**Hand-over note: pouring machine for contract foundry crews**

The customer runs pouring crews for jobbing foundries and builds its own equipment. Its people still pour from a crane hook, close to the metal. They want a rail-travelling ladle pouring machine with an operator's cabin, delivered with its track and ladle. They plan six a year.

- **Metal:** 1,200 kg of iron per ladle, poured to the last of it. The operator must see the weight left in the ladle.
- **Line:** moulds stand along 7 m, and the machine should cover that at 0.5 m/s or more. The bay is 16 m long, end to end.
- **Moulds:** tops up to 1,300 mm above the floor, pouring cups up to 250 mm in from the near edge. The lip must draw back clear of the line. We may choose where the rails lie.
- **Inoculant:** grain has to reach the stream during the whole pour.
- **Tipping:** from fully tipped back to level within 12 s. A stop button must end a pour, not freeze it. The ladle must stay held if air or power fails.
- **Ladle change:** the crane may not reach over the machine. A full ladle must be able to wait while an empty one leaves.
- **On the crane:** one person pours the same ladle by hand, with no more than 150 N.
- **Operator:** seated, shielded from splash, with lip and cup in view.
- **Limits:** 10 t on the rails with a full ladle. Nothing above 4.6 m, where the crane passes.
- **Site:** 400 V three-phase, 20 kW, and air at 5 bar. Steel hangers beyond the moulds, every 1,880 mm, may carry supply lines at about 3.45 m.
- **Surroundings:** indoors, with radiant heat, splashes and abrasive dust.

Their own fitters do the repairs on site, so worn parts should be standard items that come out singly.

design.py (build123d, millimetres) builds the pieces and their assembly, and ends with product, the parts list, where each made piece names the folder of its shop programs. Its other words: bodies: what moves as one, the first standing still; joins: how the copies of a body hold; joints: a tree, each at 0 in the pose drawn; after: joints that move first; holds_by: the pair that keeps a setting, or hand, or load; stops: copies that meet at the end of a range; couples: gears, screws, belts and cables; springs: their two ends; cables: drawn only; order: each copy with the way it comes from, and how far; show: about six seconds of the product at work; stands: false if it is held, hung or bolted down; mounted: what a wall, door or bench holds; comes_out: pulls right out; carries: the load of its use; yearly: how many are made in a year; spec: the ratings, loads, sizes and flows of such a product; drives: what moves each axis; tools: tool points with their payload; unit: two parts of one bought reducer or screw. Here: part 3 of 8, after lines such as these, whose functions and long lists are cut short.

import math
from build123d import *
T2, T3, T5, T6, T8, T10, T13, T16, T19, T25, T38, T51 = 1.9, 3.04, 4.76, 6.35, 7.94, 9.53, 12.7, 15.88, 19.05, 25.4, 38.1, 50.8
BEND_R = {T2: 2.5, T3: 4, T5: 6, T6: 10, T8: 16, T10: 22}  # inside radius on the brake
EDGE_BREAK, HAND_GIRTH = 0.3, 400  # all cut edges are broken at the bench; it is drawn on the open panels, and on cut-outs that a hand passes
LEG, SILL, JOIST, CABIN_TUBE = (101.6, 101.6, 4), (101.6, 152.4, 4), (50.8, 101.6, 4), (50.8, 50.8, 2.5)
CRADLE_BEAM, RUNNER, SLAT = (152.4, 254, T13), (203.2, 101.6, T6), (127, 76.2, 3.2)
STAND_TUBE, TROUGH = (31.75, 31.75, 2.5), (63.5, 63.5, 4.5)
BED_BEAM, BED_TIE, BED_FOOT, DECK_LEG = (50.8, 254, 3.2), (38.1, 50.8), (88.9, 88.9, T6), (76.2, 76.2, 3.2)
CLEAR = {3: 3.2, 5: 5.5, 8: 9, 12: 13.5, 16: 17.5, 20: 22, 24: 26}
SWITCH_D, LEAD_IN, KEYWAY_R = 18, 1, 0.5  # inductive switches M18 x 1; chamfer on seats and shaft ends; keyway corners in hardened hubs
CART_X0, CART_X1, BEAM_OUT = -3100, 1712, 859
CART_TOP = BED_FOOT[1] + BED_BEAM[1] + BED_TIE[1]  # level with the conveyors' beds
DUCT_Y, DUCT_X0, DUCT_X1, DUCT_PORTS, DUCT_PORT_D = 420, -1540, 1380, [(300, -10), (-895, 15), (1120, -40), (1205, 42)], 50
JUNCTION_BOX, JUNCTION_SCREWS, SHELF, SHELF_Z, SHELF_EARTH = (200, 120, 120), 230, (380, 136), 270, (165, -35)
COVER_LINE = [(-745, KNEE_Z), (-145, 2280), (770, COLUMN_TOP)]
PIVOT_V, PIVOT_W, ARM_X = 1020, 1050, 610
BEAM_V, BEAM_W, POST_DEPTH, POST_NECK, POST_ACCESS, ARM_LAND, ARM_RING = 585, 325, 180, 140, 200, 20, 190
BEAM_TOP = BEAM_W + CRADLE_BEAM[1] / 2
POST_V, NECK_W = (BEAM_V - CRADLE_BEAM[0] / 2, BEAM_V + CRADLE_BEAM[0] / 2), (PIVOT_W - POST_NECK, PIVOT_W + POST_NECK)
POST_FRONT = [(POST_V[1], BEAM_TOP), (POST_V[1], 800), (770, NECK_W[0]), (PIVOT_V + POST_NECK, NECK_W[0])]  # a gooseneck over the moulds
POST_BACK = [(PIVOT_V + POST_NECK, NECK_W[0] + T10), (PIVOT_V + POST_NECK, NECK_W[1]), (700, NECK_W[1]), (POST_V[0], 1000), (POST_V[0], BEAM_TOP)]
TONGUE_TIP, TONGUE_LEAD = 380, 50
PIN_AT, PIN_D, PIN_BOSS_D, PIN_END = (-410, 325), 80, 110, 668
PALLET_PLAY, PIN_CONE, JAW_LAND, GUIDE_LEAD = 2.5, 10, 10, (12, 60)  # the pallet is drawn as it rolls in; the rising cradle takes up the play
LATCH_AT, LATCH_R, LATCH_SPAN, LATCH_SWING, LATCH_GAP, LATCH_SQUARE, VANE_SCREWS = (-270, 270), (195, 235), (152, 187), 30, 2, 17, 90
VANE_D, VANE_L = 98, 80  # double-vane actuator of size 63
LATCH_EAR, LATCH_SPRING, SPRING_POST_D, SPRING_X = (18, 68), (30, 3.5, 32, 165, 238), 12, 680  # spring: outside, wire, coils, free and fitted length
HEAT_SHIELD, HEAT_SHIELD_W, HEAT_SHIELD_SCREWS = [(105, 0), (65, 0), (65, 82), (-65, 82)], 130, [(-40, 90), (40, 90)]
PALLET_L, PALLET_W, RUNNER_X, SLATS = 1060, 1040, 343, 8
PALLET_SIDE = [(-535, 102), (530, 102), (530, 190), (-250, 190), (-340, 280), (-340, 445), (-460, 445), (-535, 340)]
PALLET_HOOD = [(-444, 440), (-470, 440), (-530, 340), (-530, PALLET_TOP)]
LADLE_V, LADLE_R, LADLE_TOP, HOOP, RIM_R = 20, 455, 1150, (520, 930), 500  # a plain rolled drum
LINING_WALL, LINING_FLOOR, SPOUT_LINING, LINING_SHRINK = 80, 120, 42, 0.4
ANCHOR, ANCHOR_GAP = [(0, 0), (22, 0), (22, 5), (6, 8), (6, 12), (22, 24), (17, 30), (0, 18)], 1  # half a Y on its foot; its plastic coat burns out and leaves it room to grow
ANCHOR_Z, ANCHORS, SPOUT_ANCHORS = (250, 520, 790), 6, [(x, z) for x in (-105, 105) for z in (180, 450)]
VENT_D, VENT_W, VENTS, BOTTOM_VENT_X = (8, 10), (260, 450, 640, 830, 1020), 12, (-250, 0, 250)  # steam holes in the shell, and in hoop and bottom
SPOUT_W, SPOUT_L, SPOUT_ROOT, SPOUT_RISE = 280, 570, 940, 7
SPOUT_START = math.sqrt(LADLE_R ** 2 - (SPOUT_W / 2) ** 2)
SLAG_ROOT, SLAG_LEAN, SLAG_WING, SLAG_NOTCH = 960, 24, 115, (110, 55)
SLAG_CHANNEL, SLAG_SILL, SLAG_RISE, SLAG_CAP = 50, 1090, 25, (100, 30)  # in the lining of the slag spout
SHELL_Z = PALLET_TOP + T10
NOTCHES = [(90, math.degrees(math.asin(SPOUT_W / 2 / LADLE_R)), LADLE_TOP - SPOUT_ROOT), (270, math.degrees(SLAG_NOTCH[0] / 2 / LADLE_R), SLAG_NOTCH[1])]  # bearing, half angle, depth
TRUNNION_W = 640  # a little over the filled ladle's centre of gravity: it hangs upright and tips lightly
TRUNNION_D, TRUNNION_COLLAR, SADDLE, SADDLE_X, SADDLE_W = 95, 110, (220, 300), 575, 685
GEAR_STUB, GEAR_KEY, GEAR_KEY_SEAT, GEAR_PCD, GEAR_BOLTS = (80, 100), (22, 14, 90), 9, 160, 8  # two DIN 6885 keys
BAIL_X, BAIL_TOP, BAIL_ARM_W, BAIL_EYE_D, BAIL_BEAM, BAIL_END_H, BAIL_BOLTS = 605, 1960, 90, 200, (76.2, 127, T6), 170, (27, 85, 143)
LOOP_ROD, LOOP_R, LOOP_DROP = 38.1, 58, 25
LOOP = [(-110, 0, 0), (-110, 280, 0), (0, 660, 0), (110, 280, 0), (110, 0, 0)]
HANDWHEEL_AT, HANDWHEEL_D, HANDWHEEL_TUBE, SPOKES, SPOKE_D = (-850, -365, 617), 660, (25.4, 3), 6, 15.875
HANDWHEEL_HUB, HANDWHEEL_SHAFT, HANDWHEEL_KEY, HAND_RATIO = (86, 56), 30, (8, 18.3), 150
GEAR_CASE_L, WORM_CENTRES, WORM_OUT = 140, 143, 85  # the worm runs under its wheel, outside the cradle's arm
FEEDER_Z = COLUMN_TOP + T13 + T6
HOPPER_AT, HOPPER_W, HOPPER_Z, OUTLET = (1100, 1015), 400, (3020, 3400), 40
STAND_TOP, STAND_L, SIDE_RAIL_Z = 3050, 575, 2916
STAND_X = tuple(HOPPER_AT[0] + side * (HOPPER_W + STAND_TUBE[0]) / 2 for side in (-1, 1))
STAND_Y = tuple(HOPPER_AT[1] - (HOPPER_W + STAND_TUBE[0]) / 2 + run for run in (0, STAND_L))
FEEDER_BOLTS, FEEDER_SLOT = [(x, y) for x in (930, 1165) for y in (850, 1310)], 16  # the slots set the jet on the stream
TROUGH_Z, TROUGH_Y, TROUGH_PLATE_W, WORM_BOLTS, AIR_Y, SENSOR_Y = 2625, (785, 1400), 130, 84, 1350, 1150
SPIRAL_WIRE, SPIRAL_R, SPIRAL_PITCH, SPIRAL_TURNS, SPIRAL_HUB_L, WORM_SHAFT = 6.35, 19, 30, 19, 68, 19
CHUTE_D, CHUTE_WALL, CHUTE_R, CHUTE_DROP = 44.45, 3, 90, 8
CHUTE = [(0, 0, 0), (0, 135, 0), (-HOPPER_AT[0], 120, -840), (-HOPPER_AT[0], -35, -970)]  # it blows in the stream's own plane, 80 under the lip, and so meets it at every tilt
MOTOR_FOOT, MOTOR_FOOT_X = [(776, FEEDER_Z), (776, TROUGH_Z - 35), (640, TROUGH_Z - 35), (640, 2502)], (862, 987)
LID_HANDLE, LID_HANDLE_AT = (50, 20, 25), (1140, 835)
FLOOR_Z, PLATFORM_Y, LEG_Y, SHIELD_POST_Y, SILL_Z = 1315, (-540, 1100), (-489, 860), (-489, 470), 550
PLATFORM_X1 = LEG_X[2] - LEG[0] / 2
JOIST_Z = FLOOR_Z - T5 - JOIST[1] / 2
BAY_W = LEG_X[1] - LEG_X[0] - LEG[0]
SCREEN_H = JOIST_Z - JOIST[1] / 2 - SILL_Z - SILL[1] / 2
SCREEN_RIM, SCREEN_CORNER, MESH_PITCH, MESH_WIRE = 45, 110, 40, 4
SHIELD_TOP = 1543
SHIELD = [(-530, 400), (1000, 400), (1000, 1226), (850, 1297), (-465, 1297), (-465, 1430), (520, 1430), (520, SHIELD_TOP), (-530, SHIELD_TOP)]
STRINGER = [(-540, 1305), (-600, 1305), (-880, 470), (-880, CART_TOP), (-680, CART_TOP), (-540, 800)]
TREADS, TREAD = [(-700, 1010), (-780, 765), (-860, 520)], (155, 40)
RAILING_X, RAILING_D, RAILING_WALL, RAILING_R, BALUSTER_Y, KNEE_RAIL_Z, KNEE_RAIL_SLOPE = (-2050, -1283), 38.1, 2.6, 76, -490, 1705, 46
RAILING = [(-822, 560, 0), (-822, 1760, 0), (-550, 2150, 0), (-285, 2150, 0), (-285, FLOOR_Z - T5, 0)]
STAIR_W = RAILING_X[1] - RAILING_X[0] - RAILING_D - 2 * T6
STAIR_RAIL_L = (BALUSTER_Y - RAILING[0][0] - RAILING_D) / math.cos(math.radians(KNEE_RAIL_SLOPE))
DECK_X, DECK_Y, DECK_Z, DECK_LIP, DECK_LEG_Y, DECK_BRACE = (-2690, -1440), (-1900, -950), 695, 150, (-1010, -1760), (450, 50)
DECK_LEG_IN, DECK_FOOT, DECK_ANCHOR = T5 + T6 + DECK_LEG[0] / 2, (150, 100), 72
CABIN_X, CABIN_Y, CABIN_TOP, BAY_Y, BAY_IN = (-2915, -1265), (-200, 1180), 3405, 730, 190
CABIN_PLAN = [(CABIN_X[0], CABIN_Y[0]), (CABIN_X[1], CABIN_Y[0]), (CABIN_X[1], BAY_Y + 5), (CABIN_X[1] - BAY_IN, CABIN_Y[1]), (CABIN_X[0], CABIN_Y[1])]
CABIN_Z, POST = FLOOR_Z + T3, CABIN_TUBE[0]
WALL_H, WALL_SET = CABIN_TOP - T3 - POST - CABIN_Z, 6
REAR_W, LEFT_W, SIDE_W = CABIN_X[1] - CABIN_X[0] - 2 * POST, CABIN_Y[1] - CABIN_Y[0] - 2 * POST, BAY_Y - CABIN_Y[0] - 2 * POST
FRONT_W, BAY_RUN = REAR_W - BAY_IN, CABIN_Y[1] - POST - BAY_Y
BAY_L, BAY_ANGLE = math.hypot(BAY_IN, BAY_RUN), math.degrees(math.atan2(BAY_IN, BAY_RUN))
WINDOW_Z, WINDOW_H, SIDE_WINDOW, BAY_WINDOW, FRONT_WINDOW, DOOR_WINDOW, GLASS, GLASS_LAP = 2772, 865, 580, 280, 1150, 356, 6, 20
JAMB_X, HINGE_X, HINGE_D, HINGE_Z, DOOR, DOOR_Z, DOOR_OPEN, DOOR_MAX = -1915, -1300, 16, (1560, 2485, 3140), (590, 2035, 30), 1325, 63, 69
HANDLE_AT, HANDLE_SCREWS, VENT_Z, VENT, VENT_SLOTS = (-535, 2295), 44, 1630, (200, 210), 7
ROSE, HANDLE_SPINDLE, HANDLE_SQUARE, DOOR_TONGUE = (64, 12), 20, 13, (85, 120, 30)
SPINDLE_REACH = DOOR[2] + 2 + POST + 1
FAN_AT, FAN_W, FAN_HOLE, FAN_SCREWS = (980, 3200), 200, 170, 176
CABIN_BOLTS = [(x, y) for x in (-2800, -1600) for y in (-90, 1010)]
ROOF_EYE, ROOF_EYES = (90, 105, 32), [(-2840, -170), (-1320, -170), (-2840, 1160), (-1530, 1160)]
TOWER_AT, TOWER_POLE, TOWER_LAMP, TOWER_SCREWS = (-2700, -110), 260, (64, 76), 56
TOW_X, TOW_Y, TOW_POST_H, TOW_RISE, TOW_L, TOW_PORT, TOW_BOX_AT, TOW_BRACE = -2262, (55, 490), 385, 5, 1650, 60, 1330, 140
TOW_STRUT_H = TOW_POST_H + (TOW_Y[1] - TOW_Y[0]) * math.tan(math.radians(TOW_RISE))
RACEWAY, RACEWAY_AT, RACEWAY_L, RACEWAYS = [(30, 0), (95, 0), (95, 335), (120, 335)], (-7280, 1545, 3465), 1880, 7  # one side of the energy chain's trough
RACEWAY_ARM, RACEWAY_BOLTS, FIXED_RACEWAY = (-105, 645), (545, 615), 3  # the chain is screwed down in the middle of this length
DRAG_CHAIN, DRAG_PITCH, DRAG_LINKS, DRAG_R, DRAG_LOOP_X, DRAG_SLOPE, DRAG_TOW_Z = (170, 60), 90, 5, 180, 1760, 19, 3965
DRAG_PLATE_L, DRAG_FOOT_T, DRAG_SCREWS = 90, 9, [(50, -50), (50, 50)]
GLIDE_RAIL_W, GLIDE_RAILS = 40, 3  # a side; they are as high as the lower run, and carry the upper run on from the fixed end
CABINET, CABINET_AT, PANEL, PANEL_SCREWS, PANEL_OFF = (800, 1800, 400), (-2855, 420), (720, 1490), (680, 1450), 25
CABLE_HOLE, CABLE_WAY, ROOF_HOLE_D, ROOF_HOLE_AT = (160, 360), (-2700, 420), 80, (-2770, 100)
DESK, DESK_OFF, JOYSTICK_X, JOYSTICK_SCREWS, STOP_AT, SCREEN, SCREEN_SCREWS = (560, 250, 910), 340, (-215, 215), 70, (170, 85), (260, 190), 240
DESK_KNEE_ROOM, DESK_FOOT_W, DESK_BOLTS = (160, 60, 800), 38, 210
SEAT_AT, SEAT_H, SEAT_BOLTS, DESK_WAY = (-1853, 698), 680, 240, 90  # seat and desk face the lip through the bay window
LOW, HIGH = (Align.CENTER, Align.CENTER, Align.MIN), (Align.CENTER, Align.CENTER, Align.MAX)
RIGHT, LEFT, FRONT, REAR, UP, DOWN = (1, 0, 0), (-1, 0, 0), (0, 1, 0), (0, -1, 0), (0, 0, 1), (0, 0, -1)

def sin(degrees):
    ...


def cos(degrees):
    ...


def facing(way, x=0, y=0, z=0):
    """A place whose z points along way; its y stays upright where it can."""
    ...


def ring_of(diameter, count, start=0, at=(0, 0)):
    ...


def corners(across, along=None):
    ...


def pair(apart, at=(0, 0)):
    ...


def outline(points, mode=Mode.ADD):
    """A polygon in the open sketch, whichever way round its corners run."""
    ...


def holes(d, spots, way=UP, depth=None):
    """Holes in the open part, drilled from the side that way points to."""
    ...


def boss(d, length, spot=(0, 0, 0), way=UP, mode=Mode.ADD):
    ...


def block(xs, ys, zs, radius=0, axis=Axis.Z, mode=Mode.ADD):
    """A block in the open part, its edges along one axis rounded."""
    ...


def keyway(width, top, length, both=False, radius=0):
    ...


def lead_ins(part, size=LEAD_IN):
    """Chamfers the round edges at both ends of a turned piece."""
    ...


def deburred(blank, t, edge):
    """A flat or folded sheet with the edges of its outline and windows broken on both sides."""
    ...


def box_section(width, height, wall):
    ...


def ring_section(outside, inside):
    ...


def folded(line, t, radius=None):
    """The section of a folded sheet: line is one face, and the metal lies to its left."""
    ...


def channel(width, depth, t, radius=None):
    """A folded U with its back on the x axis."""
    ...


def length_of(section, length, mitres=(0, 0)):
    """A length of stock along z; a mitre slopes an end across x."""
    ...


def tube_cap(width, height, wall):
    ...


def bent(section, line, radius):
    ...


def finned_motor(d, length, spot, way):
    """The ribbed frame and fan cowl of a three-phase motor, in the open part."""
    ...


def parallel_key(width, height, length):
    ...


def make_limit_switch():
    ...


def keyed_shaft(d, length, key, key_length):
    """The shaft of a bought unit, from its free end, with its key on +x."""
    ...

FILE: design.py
def make_cradle_post():
    """With the pivot arm and the two folded rims it makes a closed box."""
    with BuildPart() as post:
        with BuildSketch() as side:
            outline(POST_FRONT + POST_BACK[1:])
            fillet([side.vertices().sort_by_distance(corner)[0] for corner in POST_BACK[1:-1]], BEND_R[T10] + T10)
            fillet([side.vertices().sort_by_distance(corner)[0] for corner in POST_FRONT[1:-1]], BEND_R[T10])
        extrude(amount=T10)
        holes(POST_ACCESS, [(PIVOT_V, PIVOT_W)])  # for the screws of the locking assembly
    return post.part


BEAM_CORNER = 2 * CRADLE_BEAM[2]
RIM_FOOT = BEAM_TOP - BEAM_CORNER + math.sqrt(BEAM_CORNER ** 2 - (BEAM_CORNER - T10) ** 2)  # the rims stand on the beam's round corners


def make_post_front():
    return length_of(folded([(POST_V[1], RIM_FOOT), *POST_FRONT[1:]], T10), POST_DEPTH - T10)


def make_post_back():
    return length_of(folded([*POST_BACK[:-1], (POST_V[0], RIM_FOOT)], T10), POST_DEPTH - T10)


def make_tongue():
    root, neck, heel = BEAM_W - CRADLE_BEAM[1] / 2, PALLET_L / 2 + 10, POST_V[1] - BEAM_CORNER
    low, high = RUNNER[2] + 2 * PALLET_PLAY, RUNNER[1] - RUNNER[2] - PALLET_PLAY
    with BuildPart() as tongue:
        with BuildSketch():
            outline([(neck, root), (heel, root), (heel, low + 50), (heel - 50, low), (TONGUE_TIP + TONGUE_LEAD, low), (TONGUE_TIP, low + 20), (TONGUE_TIP, high - 20), (TONGUE_TIP + TONGUE_LEAD, high), (neck, high)])
        extrude(amount=T38)
    return tongue.part


def latch_nose():
    with BuildSketch() as nose:
        add(ring_section(2 * LATCH_R[1], 2 * LATCH_R[0]))
        outline([(0, 0), *[(2 * LATCH_R[1] * cos(a), 2 * LATCH_R[1] * sin(a)) for a in LATCH_SPAN]], Mode.INTERSECT)
    return nose.sketch


def make_latch_block():
    return length_of(latch_nose(), T38)


def make_latch():
    heel = (LATCH_R[0] + 20) * cos(LATCH_SPAN[1]), (LATCH_R[0] + 20) * sin(LATCH_SPAN[1])
    with BuildPart() as latch:
        with BuildSketch():
            add(latch_nose())
            Circle(45)
            outline([(0, 45), (-80, 10), (heel[0], 10), heel, (-150, -55), (0, -45)])
            SlotCenterPoint((LATCH_EAR[0] / 2, LATCH_EAR[1] / 2), LATCH_EAR, 30)  # ear for the spring
            Rectangle(LATCH_SQUARE + 0.3, LATCH_SQUARE + 0.3, mode=Mode.SUBTRACT)
        extrude(amount=T13)
        holes(8, [LATCH_EAR])
    return latch.part


def make_latch_spring():
    """Shuts the latch without air; its coils and hooks are drawn as a tube"""
    outside, wire, _, _, fitted = LATCH_SPRING
    return length_of(ring_section(outside, outside - 2 * wire), fitted)


def spring_post(height):
    with BuildPart() as post:
        boss(SPRING_POST_D, height + 8)
        boss(8, 12, way=DOWN)
        lead_ins(post, 0.6)
        holes(5, [(0, 0, height)], FRONT)  # eye for the hook
    return post.part


def make_short_spring_post():
    return spring_post(SPRING_X - ARM_X - T38 - LATCH_GAP - T13)


def make_long_spring_post():
    return spring_post(SPRING_X - ARM_X - T38)

def make_actuator_shield():
    with BuildPart() as shield:
        extrude(Plane.YZ * folded(HEAT_SHIELD[::-1], T2), amount=HEAT_SHIELD_W / 2, both=True)
        holes(CLEAR[5], HEAT_SHIELD_SCREWS)
    return shield.part


def make_latch_washer():
    return length_of(ring_section(60, CLEAR[8]), T5)


def make_latch_actuator():
    with BuildPart() as case:
        block((-54, 54), (-54, 54), (0, 8), 8)
        Cylinder(VANE_D / 2, VANE_L, align=LOW)
        fillet(case.edges().sort_by(Axis.Z)[-1], 5)
        holes(CLEAR[8], corners(VANE_SCREWS))
        Hole(12.05, 60)
    return case.part


def make_latch_actuator_shaft():
    with BuildPart() as shaft:
        boss(24, 59.9 + T38 + LATCH_GAP, (0, 0, 59.9), DOWN)
        with Locations((0, 0, -T38 - LATCH_GAP)):
            Box(LATCH_SQUARE, LATCH_SQUARE, T13 - 0.3, align=HIGH)
        holes(8, [(0, 0, -T38 - LATCH_GAP - T13)], DOWN, 18)
    return shaft.part


# ======================================================================== pallet and ladle
def make_runner():
    return length_of(box_section(*RUNNER), PALLET_L)


def make_slat():
    return length_of(box_section(*SLAT), PALLET_W - 2 * T19)


def make_pallet_side():
    with BuildPart() as side:
        with BuildSketch():
            outline(PALLET_SIDE)
        extrude(amount=T19)
        holes(PIN_D + 0.4, [PIN_AT])
    return side.part


def make_pallet_hood():
    return length_of(folded(PALLET_HOOD, T5), PALLET_W - 2 * T19)


def make_pallet_pin():
    with BuildPart() as pin:
        boss(PIN_D, PIN_END - PALLET_W / 2 + T19, (0, 0, -T19))
        boss(PIN_BOSS_D, ARM_X - PALLET_PLAY - PALLET_W / 2)
        chamfer(pin.edges().filter_by(GeomType.CIRCLE).group_by(SortBy.RADIUS)[-1].sort_by(Axis.Z)[-1], PIN_CONE)
        lead_ins(pin, 3)
    return pin.part


def make_ladle_bottom():
    pitch = (PALLET_L - SLAT[0]) / (SLATS - 1)
    with BuildPart() as bottom:
        Cylinder(LADLE_R + T6 + 12, T10, align=LOW)
        holes(VENT_D[1], [(x, k * pitch - LADLE_V) for x in BOTTOM_VENT_X for k in range(-2, 3)])  # over the gaps between the slats
    return bottom.part


def vents(foot, top):
    """Bearing and height of each steam hole in a ring that reaches from foot to top."""
    return [(360 * (k + 0.5) / VENTS, w - foot) for w in VENT_W if foot < w < top for k in range(VENTS)]


def vented(d, spots):
    with Locations(*[Rot(0, 0, bearing) * facing(RIGHT, LADLE_R + T6, 0, z) for bearing, z in spots]):
        Hole(d / 2, 15)


def shell_blank(gap=0):
    with BuildPart() as shell:
        extrude(ring_section(2 * (LADLE_R + T6 + gap), 2 * (LADLE_R - gap)), amount=LADLE_TOP - SHELL_Z + gap)
        for bearing, half, depth in NOTCHES:
            half -= math.degrees(gap / LADLE_R)
            with BuildSketch(Plane.XY.offset(LADLE_TOP - SHELL_Z + gap)):
                outline([(0, 0), *[(2 * LADLE_R * cos(a), 2 * LADLE_R * sin(a)) for a in (bearing - half, bearing + half)]])
            extrude(amount=-depth, mode=Mode.SUBTRACT)
    return shell.part


def make_ladle_shell():
    with BuildPart() as shell:
        add(shell_blank())
        vented(VENT_D[0], vents(SHELL_Z, LADLE_TOP))
    return shell.part


def make_ladle_hoop():
    with BuildPart() as hoop:
        extrude(ring_section(2 * (LADLE_R + T6 + T10), 2 * (LADLE_R + T6)), amount=HOOP[1] - HOOP[0])
        vented(VENT_D[1], vents(*HOOP))
    return hoop.part


def make_ladle_rim():
    with BuildPart() as rim:
        extrude(ring_section(2 * RIM_R, 2 * (LADLE_R + T6)), amount=T38)
        split(bisect_by=Plane.YZ.offset(SPOUT_W / 2))
    return rim.part


SPOUT_PLACE = Pos(0, SPOUT_START, SPOUT_ROOT - SHELL_Z) * Rot(SPOUT_RISE, 0, 0) * facing(FRONT)


def make_spout():
    root = (LADLE_TOP - SPOUT_ROOT) / cos(SPOUT_RISE)
    with BuildPart() as spout:
        extrude(channel(SPOUT_W, root + 1, T6), amount=SPOUT_L)
        split(bisect_by=Plane((0, root, 0), z_dir=(0, cos(SPOUT_RISE), sin(SPOUT_RISE))), keep=Keep.BOTTOM)
    return spout.part


def make_slag_spout():
    """A square vee that leans out from the shell; each wing's edge follows the drum."""
    drum, radius, height = LADLE_R + T6, BEND_R[T5], LADLE_TOP - SLAG_ROOT
    on_drum = lambda s: (s, (s * cos(45) * cos(SLAG_LEAN) - drum + math.sqrt(drum ** 2 - s ** 2 / 2)) / sin(SLAG_LEAN) + 0.3)
    on_top = lambda s: (s, (height - s * cos(45) * sin(SLAG_LEAN)) / cos(SLAG_LEAN))
    with BuildPart() as spout:
        with BuildSketch(Plane((0, 0, 0), (1, 1, 0), (1, -1, 0))):
            with BuildLine():
                ThreePointArc(on_drum(radius), on_drum(SLAG_WING / 2), on_drum(SLAG_WING))
                Polyline(on_drum(SLAG_WING), on_top(SLAG_WING), on_top(radius), on_drum(radius))
            make_face()
        extrude(amount=T5, dir=(cos(45), -sin(45), 0))
        with BuildSketch(Plane.XY.offset(on_drum(radius)[1])), Locations((0, radius / cos(45))):
            add(ring_section(2 * (radius + T5), 2 * radius))
            outline([(0, 0), (-30, -30), (30, -30)], Mode.INTERSECT)
        extrude(amount=on_top(radius)[1] - on_drum(radius)[1])
        mirror(about=Plane.YZ)
    return spout.part


SLAG_PLACE = Pos(0, -LADLE_R - T6, SLAG_ROOT - SHELL_Z) * Rot(SLAG_LEAN, 0, 0)
ANCHOR_PLACES = [Rot(0, 0, 360 * (k + row % 2 / 2 + 0.1) / ANCHORS) * Pos(LADLE_R - 0.01, 0, z) * Rot(90, 0, 90) for row, z in enumerate(ANCHOR_Z) for k in range(ANCHORS)]
SPOUT_ANCHOR_PLACES = [SPOUT_PLACE * Pos(x, T6, z) * Rot(0, 90, 0) for x, z in SPOUT_ANCHORS]


def make_lining_anchor(gap=0):
    with BuildPart() as anchor:
        with BuildSketch():
            outline(ANCHOR)
            mirror(about=Plane.YZ)
            if gap:
                offset(amount=gap, kind=Kind.INTERSECTION)
        extrude(amount=T5 / 2 + gap, both=True)
    return anchor.part


def slag_lining():
    """Fills the slag spout, and stands over its edges and over the shell's notch."""
    wing, over = SLAG_CAP
    with BuildPart() as fill:
        with BuildSketch(SLAG_PLACE * Pos(0, LINING_SHRINK / cos(45), 0)) as section:
            outline([(0, 0), (wing, wing), (-wing, wing)])
            fillet(section.vertices().sort_by(Axis.Y)[0], BEND_R[T5])
        extrude(amount=2 * (LADLE_TOP - SLAG_ROOT))
        split(bisect_by=Plane.XY.offset(LADLE_TOP - SHELL_Z + over), keep=Keep.BOTTOM)
        add(shell_blank(LINING_SHRINK), mode=Mode.SUBTRACT)
    return fill.part


def make_lining():
    height, half = LADLE_TOP - SHELL_Z, SPOUT_W / 2 - T6
    with BuildPart() as lining:
        Cylinder(LADLE_R - LINING_SHRINK, height, align=LOW)
        with BuildSketch(SPOUT_PLACE), Locations((0, T6)):
            RectangleRounded(2 * half, 400, BEND_R[T6], align=(Align.CENTER, Align.MIN))
        extrude(amount=SPOUT_L)
        split(bisect_by=Plane.XY.offset(height), keep=Keep.BOTTOM)
        extrude(SPOUT_PLACE * Pos(0, -LINING_SHRINK) * channel(SPOUT_W + 2 * LINING_SHRINK, 300, T6 + 2 * LINING_SHRINK, BEND_R[T6] - LINING_SHRINK), amount=SPOUT_L, mode=Mode.SUBTRACT)
        add(slag_lining())
        with Locations((0, 0, LINING_FLOOR)):
            Cone(LADLE_R - LINING_WALL - 15, LADLE_R - LINING_WALL + 5, height - LINING_FLOOR, align=LOW, mode=Mode.SUBTRACT)
        with BuildSketch(SPOUT_PLACE * Pos(0, SPOUT_LINING, -150)):
            RectangleRounded(SPOUT_W - 2 * SPOUT_LINING, 400, 70, align=(Align.CENTER, Align.MIN))
        extrude(amount=SPOUT_L + 160, mode=Mode.SUBTRACT)
        with BuildSketch(Pos(0, LINING_WALL - LADLE_R, SLAG_SILL - SHELL_Z) * Rot(-SLAG_RISE, 0, 0) * facing(REAR, 0, 80)):
            RectangleRounded(SLAG_CHANNEL, 200, 20, align=(Align.CENTER, Align.MIN))
        extrude(amount=320, mode=Mode.SUBTRACT)
        with Locations(*ANCHOR_PLACES, *SPOUT_ANCHOR_PLACES):
            add(make_lining_anchor(ANCHOR_GAP), mode=Mode.SUBTRACT)
    return lining.part


def make_trunnion_saddle():
    depth = SADDLE_X - math.sqrt((LADLE_R + T6 + T10) ** 2 - (SADDLE[0] / 2 - T10) ** 2)
    with BuildPart() as saddle:
        extrude(channel(SADDLE[0], depth, T10), amount=SADDLE[1] / 2, both=True)
        holes(TRUNNION_D + 0.4, [(0, 0, TRUNNION_W - SADDLE_W)], REAR, 15)
    return saddle.part


JOURNAL_END = BAIL_X + T19 + 0.5 - SADDLE_X


def trunnion_blank():
    with BuildPart() as trunnion:
        boss(TRUNNION_D, JOURNAL_END + T10, (0, 0, -T10))
        boss(TRUNNION_COLLAR, BAIL_X - 0.5 - SADDLE_X)
        lead_ins(trunnion)
    return trunnion.part


def make_plain_trunnion():
    with BuildPart() as trunnion:
        add(trunnion_blank())
        holes(20, [(0, 0, JOURNAL_END)], depth=37)
    return trunnion.part


def make_keyed_trunnion():
    stub_d, stub_l = GEAR_STUB
    with BuildPart() as trunnion:
        add(trunnion_blank())
        boss(stub_d, stub_l, (0, 0, JOURNAL_END))
        chamfer(trunnion.edges().sort_by(Axis.Z)[-1], LEAD_IN)
        for side in (1, -1):
            with BuildSketch(Plane.YZ.offset(side * stub_d / 2)), Locations((0, JOURNAL_END + stub_l / 2)):
                SlotOverall(GEAR_KEY[2], GEAR_KEY[0], rotation=90)
            extrude(amount=-side * GEAR_KEY_SEAT, mode=Mode.SUBTRACT)
    return trunnion.part


def make_trunnion_key():
    return parallel_key(*GEAR_KEY)


def make_bail_arm():
    length = BAIL_TOP - TRUNNION_W
    with BuildPart() as arm:
        with BuildSketch():
            Circle(BAIL_EYE_D / 2)
            Rectangle(BAIL_ARM_W, length, align=(Align.CENTER, Align.MIN))
        extrude(amount=T19)
        Hole(TRUNNION_D / 2 + 0.35)
        holes(CLEAR[12], ring_of(GEAR_PCD, GEAR_BOLTS, 180 / GEAR_BOLTS))
        holes(CLEAR[20], [(0, length - drop) for drop in BAIL_BOLTS])
    return arm.part


def make_bail_beam():
    return length_of(box_section(*BAIL_BEAM), 2 * (BAIL_X - T25))


def make_bail_end():
    with BuildPart() as end:
        Box(BAIL_BEAM[0], BAIL_END_H, T25, align=(Align.CENTER, Align.MAX, Align.MIN))
        holes(20, [(0, -drop) for drop in BAIL_BOLTS])
    return end.part


def make_lifting_loop():
    return bent(Face(Wire.make_circle(LOOP_ROD / 2)), LOOP, LOOP_R)


def hex_nut(d, flats, height):
    with BuildPart() as nut:
        with BuildSketch():
            RegularPolygon(flats / 2, 6, major_radius=False)
        extrude(amount=height)
        Hole(d / 2)
    return nut.part


def make_support_nut():
    return hex_nut(24, 36, 21.5)


def make_link_nut():
    return hex_nut(24, 36, 21.5)


def make_buffer_nut():
    return hex_nut(12, 18, 10.8)


def make_box_nut():
    return hex_nut(8, 13, 6.8)


def make_small_nut():
    return hex_nut(5, 8, 4.7)


WORM_AT = (LADLE_V - HANDWHEEL_AT[1], HANDWHEEL_AT[2] - TRUNNION_W)  # the handwheel's shaft, seen from the cabin


def make_ladle_gearbox():
    x, y = WORM_AT
    reach = math.sqrt(x ** 2 + y ** 2 - WORM_CENTRES ** 2)
    slope = math.degrees(math.atan2(y, x) + math.atan2(WORM_CENTRES, reach))
    with BuildPart() as case:
        Cylinder(145, GEAR_CASE_L, align=LOW)
        fillet(case.edges().sort_by(Axis.Z)[-1], 20)
        with Locations(Rot(0, 0, slope)):
            boss(105, reach + 110, (-130, -WORM_CENTRES, WORM_OUT), RIGHT)  # worm barrel
        block((x - 90, x + 90), (y - 85, y + 95), (10, 190), 14)  # bevel box
        Hole(57.55, 110)
        holes(12, ring_of(GEAR_PCD, GEAR_BOLTS, 180 / GEAR_BOLTS), depth=24)
        holes(HANDWHEEL_SHAFT + 0.1, [(x, y, 190)], depth=150)
    return case.part


def make_ladle_gearbox_output():
    with BuildPart() as sleeve:
        extrude(ring_section(115, GEAR_STUB[0]), amount=109)
        keyway(GEAR_KEY[0], GEAR_STUB[0] / 2 + 5.4, 109, both=True)
    return sleeve.part


def make_ladle_gearbox_input():
    return keyed_shaft(HANDWHEEL_SHAFT, 213.9, HANDWHEEL_KEY, 48)


def make_handwheel_hub():
    d, length = HANDWHEEL_HUB
    with BuildPart() as hub:
        extrude(ring_section(d, HANDWHEEL_SHAFT), amount=length)
        lead_ins(hub)
        keyway(*HANDWHEEL_KEY, length)
        holes(8, [(d / 2, 0, 12)], RIGHT, d / 2)
    return hub.part


def make_handwheel_spoke():
    with BuildPart() as spoke:
        Cylinder(SPOKE_D / 2, (HANDWHEEL_D - HANDWHEEL_HUB[0]) / 2 - HANDWHEEL_TUBE[0] - 0.1, align=LOW)
    return spoke.part


def make_handwheel_rim():
    d, wall = HANDWHEEL_TUBE
    with BuildPart() as rim:
        revolve(Plane.XZ * Pos((HANDWHEEL_D - d) / 2, 0) * ring_section(d, d - 2 * wall), Axis.Z, 359.8)  # the ends are butt-welded
    return rim.part


# ======================================================================== inoculator
def make_feeder_base():
    with BuildPart() as base:
        block((STAND_X[0] - 22, STAND_X[1] + 22), (COVER_LINE[2][0], STAND_Y[1] + 22), (0, T6), 8)
        with BuildSketch(), Locations(*FEEDER_BOLTS):
            SlotCenterToCenter(FEEDER_SLOT, CLEAR[12])
        extrude(amount=T6, mode=Mode.SUBTRACT)
    return base.part


def make_stand_post():
    return length_of(box_section(*STAND_TUBE), STAND_TOP - FEEDER_Z)


def make_stand_cap():
    return tube_cap(*STAND_TUBE)


def make_stand_side_rail():
    return length_of(box_section(*STAND_TUBE), STAND_L - STAND_TUBE[0])


def make_stand_top_rail():
    return length_of(box_section(*STAND_TUBE), HOPPER_W)


def make_hopper_half():
    half = HOPPER_W / 2
    return length_of(folded([(T2 - half, -half), (half, -half), (half, half)], T2), HOPPER_Z[1] - HOPPER_Z[0])


def make_hopper_lid(edge=EDGE_BREAK):
    return deburred(length_of(channel(HOPPER_W + 10, 20, T2), HOPPER_W + 6), T2, edge)


def make_lid_handle():
    return length_of(channel(*LID_HANDLE[:2], T2), LID_HANDLE[2])


def make_motor_foot():
    return length_of(folded(MOTOR_FOOT, T5), MOTOR_FOOT_X[1] - MOTOR_FOOT_X[0])


FUNNEL_RUN, FUNNEL_FALL = HOPPER_W / 2 - T2 - OUTLET / 2, HOPPER_Z[0] - TROUGH_Z - TROUGH[1] / 2 - 0.85
FUNNEL_ANGLE = math.degrees(math.atan2(FUNNEL_FALL, FUNNEL_RUN))


def make_funnel_side():
    slant, top = math.hypot(FUNNEL_RUN, FUNNEL_FALL), HOPPER_W / 2 - T2
    with BuildPart() as side:
        with BuildSketch():
            outline([(-top, 0), (-OUTLET / 2, -slant), (OUTLET / 2, -slant), (top, 0)])
        extrude(amount=T2)
    return side.part


def make_trough():
    half = TROUGH[0] / 2
    with BuildPart() as trough:
        extrude(box_section(*TROUGH), amount=TROUGH_Y[1] - TROUGH_Y[0])
        holes(OUTLET - 4, [(0, half, HOPPER_AT[1] - TROUGH_Y[0])], FRONT, 8)
        holes(8, [(0, half, AIR_Y - TROUGH_Y[0])], FRONT, 8)
        holes(SWITCH_D, [(-half, 0, SENSOR_Y - TROUGH_Y[0])], LEFT, 8)
    return trough.part


def make_trough_flange():
    with BuildPart() as flange:
        block((-TROUGH_PLATE_W / 2, TROUGH_PLATE_W / 2), (FEEDER_Z - TROUGH_Z, TROUGH_PLATE_W / 2), (0, T10), 5)
        Hole(25)
        holes(8, corners(WORM_BOLTS))
    return flange.part


def make_trough_cap():
    with BuildPart() as cap:
        with BuildSketch():
            RectangleRounded(TROUGH[0] + 10, TROUGH[1] + 10, 10)
        extrude(amount=T5)
        holes(CHUTE_D - 2 * CHUTE_WALL, [(0, -CHUTE_DROP)])
    return cap.part


def make_delivery_tube():
    return bent(ring_section(CHUTE_D, CHUTE_D - 2 * CHUTE_WALL), CHUTE, CHUTE_R)


def make_dosing_spiral():
    with BuildPart() as spiral:
        with BuildLine() as path:
            Helix(SPIRAL_PITCH, SPIRAL_PITCH * SPIRAL_TURNS, SPIRAL_R)
        with BuildSketch(Plane(path.line @ 0, z_dir=FRONT)):
            Circle(SPIRAL_WIRE / 2)
        sweep(is_frenet=True)
    return spiral.part


def make_spiral_hub():
    with BuildPart() as hub:
        extrude(ring_section(2 * SPIRAL_R - SPIRAL_WIRE - 0.05, WORM_SHAFT + 0.1), amount=SPIRAL_HUB_L)
        lead_ins(hub, 0.5)
        holes(8, [(SPIRAL_R, 0, 10)], RIGHT, SPIRAL_R)
    return hub.part


def make_dosing_gearmotor():
    with BuildPart() as case:
        block((-55, 55), (-55, 55), (0, 8), 10)
        boss(80, 40)
        block((-62, 62), (-60, 90), (40, 130), 25)
        boss(95, 8, (0, 0, 130))
        boss(150, 22, (-62, 50, 95), LEFT)
        finned_motor(170, 205, (-84, 50, 95), LEFT)
        block((-225, -115), (0, 110), (165, 215), 10)  # terminal box
        holes(CLEAR[8], corners(WORM_BOLTS), depth=8)
        Hole(WORM_SHAFT / 2 + 0.05, 120)
    return case.part


def make_dosing_output():
    with BuildPart() as shaft:
        boss(WORM_SHAFT, 170, (0, 0, -119.9))
        block((WORM_SHAFT / 2 - 1.5, WORM_SHAFT), (-10, 10), (5, 60), mode=Mode.SUBTRACT)  # flat for the set screw
    return shaft.part


def make_air_nozzle():
    with BuildPart() as nozzle:
        with BuildSketch():
            RegularPolygon(7, 6, major_radius=False)
        extrude(amount=8)
        boss(13, 22)
        Cylinder(4, TROUGH[2], align=HIGH)
        Hole(2)
    return nozzle.part


def make_grain_sensor():
    with BuildPart() as sensor:
        add(make_limit_switch())
        split(bisect_by=Plane.XY.offset(-TROUGH[2]))
    return sensor.part


# ======================================================================== platform, stair and shields
def make_platform_leg():
    return length_of(box_section(*LEG), JOIST_Z - JOIST[1] / 2 - CART_TOP)


def make_shield_post():
    return length_of(box_section(*LEG), SHIELD_TOP - CART_TOP)


def make_post_cap():
    return tube_cap(*LEG)


def make_joist_cap():
    return tube_cap(*JOIST)


def make_platform_sill():
    return length_of(box_section(*SILL), BAY_W)


def make_platform_beam():
    return length_of(box_section(*JOIST), PLATFORM_X1 - CART_X0)


def make_platform_joist():
    return length_of(box_section(*JOIST), PLATFORM_Y[1] - PLATFORM_Y[0] - 2 * JOIST[0])


OPERATOR = Pos(*SEAT_AT, CABIN_Z) * Rot(0, 0, BAY_ANGLE - 90)
DESK_FEET = pair(DESK[0] - DESK_FOOT_W, (0, DESK_OFF))
SEAT_HOLES = [tuple((OPERATOR * Pos(*spot)).position)[:2] for spot in corners(SEAT_BOLTS)]
DESK_FOOT_HOLES = [tuple((OPERATOR * Pos(*spot)).position)[:2] for foot in DESK_FEET for spot in ring_of(DESK_BOLTS, 2, 90, foot)]
CABINET_HOLES = [(CABINET_AT[0] + CABINET[2] / 2 + 60 + a, CABINET_AT[1] + b) for a, b in corners(160, 700)]


def cable_way(t):
    with Locations(CABLE_WAY):
        block((-CABLE_HOLE[0] / 2, CABLE_HOLE[0] / 2), (-CABLE_HOLE[1] / 2, CABLE_HOLE[1] / 2), (0, t), 30, mode=Mode.SUBTRACT)


def make_platform_deck(edge=EDGE_BREAK):
    with BuildPart() as deck:
        block((CART_X0, PLATFORM_X1), (PLATFORM_Y[0], CABIN_Y[1]), (0, T5))
        block((PLATFORM_X1, PLATFORM_X1 + 40), (SHIELD_POST_Y[0] + LEG[0], CABIN_Y[0]), (0, T5))
        cable_way(T5)
        holes(CLEAR[12], CABIN_BOLTS + SEAT_HOLES + CABINET_HOLES)
        holes(CLEAR[8], DESK_FOOT_HOLES)
        holes(RAILING_D + 0.1, [(x, y) for x in RAILING_X for y in (RAILING[-1][0], BALUSTER_Y)])
        block((RAILING_X[1], PLATFORM_X1), (BALUSTER_Y - 10, BALUSTER_Y + 10), (0, T5), mode=Mode.SUBTRACT)  # open toward the shield post
    return deburred(deck.part, T5, edge)


def make_deck_nut():
    return hex_nut(12, 18, 10.8)


def make_screen_frame(edge=EDGE_BREAK):
    with BuildPart() as frame:
        Box(BAY_W, SCREEN_H, T5, align=LOW)
        with BuildSketch() as opening:
            Rectangle(BAY_W - 2 * SCREEN_RIM, SCREEN_H - 2 * SCREEN_RIM)
            chamfer(opening.vertices(), SCREEN_CORNER)
        extrude(amount=T5, mode=Mode.SUBTRACT)
    return deburred(frame.part, T5, edge)


def make_screen_mesh():
    across, high = int(BAY_W / MESH_PITCH) - 1, int(SCREEN_H / MESH_PITCH) - 1
    with BuildPart() as mesh:
        opening = Wire.make_rect(MESH_PITCH - MESH_WIRE, MESH_PITCH - MESH_WIRE)
        border = Wire.make_rect(across * MESH_PITCH + MESH_WIRE, high * MESH_PITCH + MESH_WIRE)
        extrude(Face(border, [place * opening for place in GridLocations(MESH_PITCH, MESH_PITCH, across, high).locations]), amount=MESH_WIRE, dir=UP)
    return mesh.part


def make_splash_shield(edge=EDGE_BREAK):
    with BuildPart() as shield:
        with BuildSketch() as plan:
            outline(SHIELD)
            fillet(plan.vertices(), 6)
        extrude(amount=T5)
    return deburred(shield.part, T5, edge)


def make_stringer(edge=EDGE_BREAK):
    with BuildPart() as stringer:
        with BuildSketch():
            outline(STRINGER)
        extrude(amount=T6)
    return deburred(stringer.part, T6, edge)


def make_tread(edge=EDGE_BREAK):
    return deburred(length_of(channel(*TREAD, T5), STAIR_W), T5, edge)


def railing_section():
    return ring_section(RAILING_D, RAILING_D - 2 * RAILING_WALL)


def make_handrail():
    return bent(railing_section(), RAILING, RAILING_R)


def make_railing_cap():
    with BuildPart() as cap:
        boss(RAILING_D, T3)
    return cap.part


def make_baluster():
    return length_of(railing_section(), RAILING[2][1] - RAILING_D / 2 - FLOOR_Z + T5)


def make_knee_rail():
    return length_of(railing_section(), RAILING[3][0] - BALUSTER_Y - RAILING_D)


def make_stair_rail():
    return length_of(railing_section(), STAIR_RAIL_L, (KNEE_RAIL_SLOPE, KNEE_RAIL_SLOPE))


def make_step_deck(edge=EDGE_BREAK):
    return deburred(length_of(channel(DECK_X[1] - DECK_X[0], DECK_LIP, T5), DECK_Y[1] - DECK_Y[0]), T5, edge)


def make_deck_leg():
    return length_of(box_section(*DECK_LEG), DECK_Z - T5 - T8)


def make_deck_foot():
    length, width = DECK_FOOT
    with BuildPart() as foot:
        block((-width / 2, length - width / 2), (-width / 2, width / 2), (0, T8), 10)
        holes(CLEAR[12], [(DECK_ANCHOR, 0)])  # floor anchor
    return foot.part


def make_deck_joist():
    return length_of(box_section(*CABIN_TUBE), DECK_X[1] - DECK_X[0] - 2 * DECK_LEG_IN - DECK_LEG[0])


def make_deck_brace():
    with BuildPart() as brace:
        Box(*DECK_BRACE, T6, align=(Align.MIN, Align.CENTER, Align.MIN))
    return brace.part


# ======================================================================== cabin
def make_cabin_floor(edge=EDGE_BREAK):
    with BuildPart() as floor:
        with BuildSketch():
            outline(CABIN_PLAN)
        extrude(amount=T3)
        cable_way(T3)
        holes(CLEAR[12], CABIN_BOLTS + SEAT_HOLES + CABINET_HOLES)
        holes(CLEAR[8], DESK_FOOT_HOLES)
    return deburred(floor.part, T3, edge)


def make_cabin_roof(edge=EDGE_BREAK):
    with BuildPart() as roof:
        with BuildSketch():
            outline(CABIN_PLAN)
        extrude(amount=T3)
        holes(ROOF_HOLE_D, [ROOF_HOLE_AT])
        holes(14, [TOWER_AT])
        holes(CLEAR[5], pair(TOWER_SCREWS, TOWER_AT))
    return deburred(roof.part, T3, edge)


def make_cabin_post():
    return length_of(box_section(*CABIN_TUBE), WALL_H + POST)


def make_door_jamb():
    return length_of(box_section(*CABIN_TUBE), WALL_H)


def make_rear_header():
    return length_of(box_section(*CABIN_TUBE), REAR_W)


def make_front_header():
    return length_of(box_section(*CABIN_TUBE), FRONT_W)


def make_roof_beam():
    return length_of(box_section(*CABIN_TUBE), LEFT_W)


def make_side_header():
    return length_of(box_section(*CABIN_TUBE), SIDE_W)


def make_bay_header():
    return length_of(box_section(*CABIN_TUBE), BAY_L, (BAY_ANGLE, BAY_ANGLE))


def wall_panel(width, window=0):
    with BuildPart() as panel:
        with BuildSketch():
            Rectangle(width, WALL_H, align=(Align.CENTER, Align.MIN))
            if window:
                with Locations((0, WINDOW_Z - CABIN_Z)):
                    RectangleRounded(window, WINDOW_H, 10, mode=Mode.SUBTRACT)
        extrude(amount=T2)
    return panel.part


def make_rear_wall():
    return wall_panel(JAMB_X - CABIN_X[0] - 1.5 * POST)


def make_left_wall():
    across, up = FAN_AT[0] - sum(CABIN_Y) / 2, FAN_AT[1] - CABIN_Z
    with BuildPart() as wall:
        add(wall_panel(LEFT_W))
        holes(FAN_HOLE, [(across, up)])
        holes(CLEAR[5], [(across + a, up + b) for a, b in corners(FAN_SCREWS)])
    return wall.part


def make_cabin_fan():
    with BuildPart() as fan:
        block((-FAN_W / 2, FAN_W / 2), (-FAN_W / 2, FAN_W / 2), (0, 5), 8)
        boss(FAN_HOLE + 10, 60)
        with Locations((0, 0, 30)), GridLocations(0, 14, 1, 8):
            Box(120, 8, 60, mode=Mode.SUBTRACT)  # guard
        holes(CLEAR[5], corners(FAN_SCREWS))
    return fan.part


def make_side_wall(edge=EDGE_BREAK):
    return deburred(wall_panel(SIDE_W, SIDE_WINDOW), T2, edge)


def make_bay_wall(edge=EDGE_BREAK):
    return deburred(wall_panel(BAY_L - T2 * BAY_IN / BAY_RUN, BAY_WINDOW), T2, edge)

def make_front_wall(edge=EDGE_BREAK):
    return deburred(wall_panel(FRONT_W, FRONT_WINDOW), T2, edge)


def pane(window):
    with BuildPart() as glass:
        Box(window + 2 * GLASS_LAP, WINDOW_H + 2 * GLASS_LAP, GLASS, align=LOW)
    return glass.part


def make_side_pane():
    return pane(SIDE_WINDOW)


def make_bay_pane():
    return pane(BAY_WINDOW)


def make_front_pane():
    return pane(FRONT_WINDOW)


def make_door_pane():
    return pane(DOOR_WINDOW)


DOOR_MID = -HINGE_D / 2 - DOOR[0] / 2  # from the hinge


def make_door(edge=EDGE_BREAK):
    width, height, depth = DOOR
    with BuildPart() as door:
        extrude(channel(width, depth, T2), amount=height)
        with BuildSketch(Plane.XZ):
            with Locations((0, WINDOW_Z - DOOR_Z)):
                RectangleRounded(DOOR_WINDOW, WINDOW_H, 10)
            with Locations((0, VENT_Z - DOOR_Z)):
                RectangleRounded(VENT[0] - 30, VENT[1] - 30, 5)
        extrude(amount=-T2, mode=Mode.SUBTRACT)
        holes(CLEAR[5], [(HANDLE_AT[0] - DOOR_MID, 0, HANDLE_AT[1] - DOOR_Z + z) for z, _ in pair(HANDLE_SCREWS)], REAR, 5)
        holes(HANDLE_SPINDLE + 2, [(HANDLE_AT[0] - DOOR_MID, 0, HANDLE_AT[1] - DOOR_Z)], REAR, 5)
    return deburred(door.part, T2, edge)


def make_door_vent():
    with BuildPart() as vent:
        with BuildSketch():
            RectangleRounded(*VENT, 5)
            with GridLocations(0, 24, 1, VENT_SLOTS):
                SlotOverall(VENT[0] - 40, 8, mode=Mode.SUBTRACT)
        extrude(amount=T2)
    return vent.part


def make_door_rose():
    with BuildPart() as rose:
        boss(*ROSE)
        fillet(rose.edges().sort_by(Axis.Z)[-1], 3)
        Hole(HANDLE_SPINDLE / 2 + 0.05)
        boss(HANDLE_SPINDLE + 8.1, 4.1, (0, 0, 3.95), mode=Mode.SUBTRACT)
        holes(5, [(0, z) for z, _ in pair(HANDLE_SCREWS)], depth=10)
    return rose.part


def make_door_handle():
    with BuildPart() as handle:
        add(bent(Face(Wire.make_circle(HANDLE_SPINDLE / 2)), [(0, 0, -SPINDLE_REACH), (0, 0, 58), (130, 0, 58)], 20))
        boss(HANDLE_SPINDLE + 8, 4, (0, 0, 4))
        with Locations((0, 0, -SPINDLE_REACH)):
            Box(HANDLE_SQUARE, HANDLE_SQUARE, T10 - 0.3, align=HIGH)
        holes(8, [(0, 0, -SPINDLE_REACH - T10)], DOWN, 18)
    return handle.part


def make_door_tongue():
    reach, lever, width = DOOR_TONGUE
    with BuildPart() as tongue:
        block((-reach, lever), (-width / 2, width / 2), (0, T10), 10)
        Box(HANDLE_SQUARE + 0.4, HANDLE_SQUARE + 0.4, T10, align=LOW, mode=Mode.SUBTRACT)
    return tongue.part


WELD_ON_HINGE_L = 100  # length
WELD_ON_HINGE_D = 16  # barrel diameter
WELD_ON_HINGE_PIN = 9  # pin diameter
WELD_ON_HINGE_LIFT = 36  # height that the door lifts to come off
WELD_ON_HINGE_RING = 1.5  # thickness of the brass ring between the halves
WELD_ON_HINGE_NIPPLE = 0  # 1 if the upper half has a grease nipple M6, else 0


def weld_on_hinge_helper(side):
    """Half a barrel with its rounded end; side -1 is the lower half."""
    long = (WELD_ON_HINGE_L - WELD_ON_HINGE_RING) / 2
    with BuildPart() as half:
        with Locations(Location((0, side * (WELD_ON_HINGE_L - long) / 2, WELD_ON_HINGE_D / 2), (90, 0, 0))):
            Cylinder(WELD_ON_HINGE_D / 2, long)
        fillet(half.edges().filter_by(GeomType.CIRCLE).sort_by(lambda e: side * e.center().Y)[-1], WELD_ON_HINGE_D * 0.36)
    return half.part


def make_weld_on_hinge_lower_half():
    with BuildPart() as half:
        add(weld_on_hinge_helper(-1))
        with Locations(Location((0, (WELD_ON_HINGE_LIFT - WELD_ON_HINGE_RING) / 2, WELD_ON_HINGE_D / 2), (90, 0, 0))):
            Cylinder(WELD_ON_HINGE_PIN / 2, WELD_ON_HINGE_LIFT + WELD_ON_HINGE_RING)
        chamfer(half.edges().filter_by(GeomType.CIRCLE).sort_by(Axis.Y)[-1], WELD_ON_HINGE_PIN * 0.15)
    return half.part


def make_weld_on_hinge_upper_half():
    with BuildPart() as half:
        add(weld_on_hinge_helper(1))
        with Locations(Location((0, WELD_ON_HINGE_LIFT / 2, WELD_ON_HINGE_D / 2), (90, 0, 0))):
            Cylinder(WELD_ON_HINGE_PIN / 2 + 0.1, WELD_ON_HINGE_LIFT + 2, mode=Mode.SUBTRACT)
        if WELD_ON_HINGE_NIPPLE:
            with Locations((0, WELD_ON_HINGE_L / 4, WELD_ON_HINGE_D - 0.5)):
                Cylinder(3.8, 3.5, align=(Align.CENTER, Align.CENTER, Align.MIN))
                Cylinder(2.2, 8, align=(Align.CENTER, Align.CENTER, Align.MIN))
                with Locations((0, 0, 7)):
                    Cylinder(3.2, 2.5, align=(Align.CENTER, Align.CENTER, Align.MIN))
                Cylinder(1, 20, mode=Mode.SUBTRACT)  # the grease's way to the pin
    return half.part


def make_weld_on_hinge_ring():
    with BuildPart() as ring:
        with Locations(Location((0, 0, WELD_ON_HINGE_D / 2), (90, 0, 0))):
            Cylinder(WELD_ON_HINGE_D / 2, WELD_ON_HINGE_RING - 0.04)
            Cylinder(WELD_ON_HINGE_PIN / 2 + 0.1, WELD_ON_HINGE_RING, mode=Mode.SUBTRACT)
    return ring.part


def make_roof_eye():
    width, height, hole = ROOF_EYE
    with BuildPart() as eye:
        with BuildSketch() as plan:
            Rectangle(width, height, align=(Align.CENTER, Align.MIN))
            chamfer(plan.vertices().group_by(Axis.Y)[-1], 14)
        extrude(amount=T8)
        holes(hole, [(0, height - 40)])
    return eye.part


def make_tow_post():
    return length_of(box_section(*LEG), TOW_POST_H, (0, TOW_RISE))


def make_tow_strut():
    return length_of(box_section(*CABIN_TUBE), TOW_STRUT_H, (0, TOW_RISE))


def make_tow_arm():
    with BuildPart() as arm:
        extrude(box_section(*LEG), amount=TOW_L)
        holes(CLEAR[8], [(-LEG[0] / 2, 0, z) for z, _ in pair(JUNCTION_SCREWS, (TOW_BOX_AT, 0))], LEFT, 8)
        holes(DUCT_PORT_D, [(-LEG[0] / 2, 0, TOW_BOX_AT)], LEFT, 8)
        holes(DUCT_PORT_D, [(LEG[0] / 2, 0, TOW_PORT)], RIGHT, 8)
    return arm.part


def make_tow_brace():
    with BuildPart() as brace:
        with BuildSketch():
            outline([(0, 0), (TOW_BRACE * cos(TOW_RISE), TOW_BRACE * sin(TOW_RISE)), (TOW_BRACE, 0), (12, -TOW_BRACE), (0, -TOW_BRACE)])
        extrude(amount=T8)
    return brace.part


def make_chain_trough(edge=EDGE_BREAK):
    with BuildPart() as side:
        extrude(Pos(0, 0, 2) * folded(RACEWAY, T2), amount=RACEWAY_L - 4)
        holes(CLEAR[12], [(DRAG_SCREWS[1][1], T2, RACEWAY_L / 2)], FRONT)  # for the chain's fixed end
    return deburred(side.part, T2, edge)


def make_glide_rail(edge=EDGE_BREAK):
    """Stands on the trough's floor with its back to the wall; its upper flange is left unpainted."""
    with BuildPart() as rail:
        extrude(channel(DRAG_CHAIN[1], GLIDE_RAIL_W, T3), amount=RACEWAY_L / 2 - 1, both=True)
    return deburred(rail.part, T3, edge)


def make_trough_bracket():
    with BuildPart() as bracket:
        block((-BED_TIE[1] / 2, BED_TIE[1] / 2), (-BED_TIE[0] / 2, BED_TIE[0] / 2), RACEWAY_ARM)
        holes(CLEAR[12], [(0, 0, z) for z in RACEWAY_BOLTS], FRONT)  # to the building's hangers
    return bracket.part


def make_chain_plate():
    with BuildPart() as plate:
        block((0, DRAG_PLATE_L), (-DRAG_CHAIN[0] / 2, DRAG_CHAIN[0] / 2), (0, T8))
        holes(8, DRAG_SCREWS)
    return plate.part


def make_chain_end():
    """The energy chain's end bracket with its first links."""
    (width, height), length = DRAG_CHAIN, DRAG_LINKS * DRAG_PITCH
    pins = [(DRAG_PLATE_L / 2 + k * DRAG_PITCH, height / 2) for k in range(DRAG_LINKS + 1)]
    with BuildPart() as chain:
        with BuildSketch(Plane.XZ.offset(width / 2)):
            with Locations(((DRAG_PLATE_L + length) / 2, height / 2)):
                SlotCenterToCenter(length, height)
            with Locations(*pins):
                Circle(12, mode=Mode.SUBTRACT)
        extrude(amount=-12)
        mirror(about=Plane.XZ)
        block((20, DRAG_PLATE_L), (-width / 2, width / 2), (0, DRAG_FOOT_T))
        for x, _ in pins[2:]:
            for z in (0, height - 6):
                block((x - 30, x), (-width / 2, width / 2), (z, z + 6))  # cross bars
        holes(CLEAR[8], DRAG_SCREWS)
    return chain.part


def make_signal_tower():
    with BuildPart() as tower:
        Cylinder(36, 4, align=LOW)
        boss(26, TOWER_POLE)
        boss(*TOWER_LAMP, (0, 0, TOWER_POLE))
        holes(CLEAR[5], pair(TOWER_SCREWS), depth=4)
    return tower.part


def tower_lamp():
    with BuildPart() as lamp:
        boss(*TOWER_LAMP)
        fillet(lamp.edges().filter_by(GeomType.CIRCLE), 4)
    return lamp.part


# ======================================================================== controls
def make_cabinet():
    """Stands on y = 0 with its back on z = 0."""
    width, height, depth = CABINET
    with BuildPart() as cabinet:
        block((-width / 2, width / 2), (0, height), (0, depth))
        block((2 - width / 2, width / 2 - 2), (2, height - 2), (2, depth), mode=Mode.SUBTRACT)
        studs = [(x, y + height / 2) for x, y in corners(*PANEL_SCREWS)]
        with Locations(*studs):
            Cylinder(10, PANEL_OFF, align=LOW)
        holes(8, [(x, y, PANEL_OFF) for x, y in studs], depth=18)
        holes(CLEAR[12], [(y - CABINET_AT[1], 0, x - CABINET_AT[0]) for x, y in CABINET_HOLES], REAR, 3)
        holes(ROOF_HOLE_D + 40, [(ROOF_HOLE_AT[1] - CABINET_AT[1], height, ROOF_HOLE_AT[0] - CABINET_AT[0])], FRONT, 3)
        holes(DUCT_PORT_D, [(width / 2, DESK_WAY, depth - 100)], RIGHT, 3)  # to the desk
        with Locations((0, 0, CABLE_WAY[0] - CABINET_AT[0])):
            Box(CABLE_HOLE[1], 6, CABLE_HOLE[0], mode=Mode.SUBTRACT)
    return cabinet.part
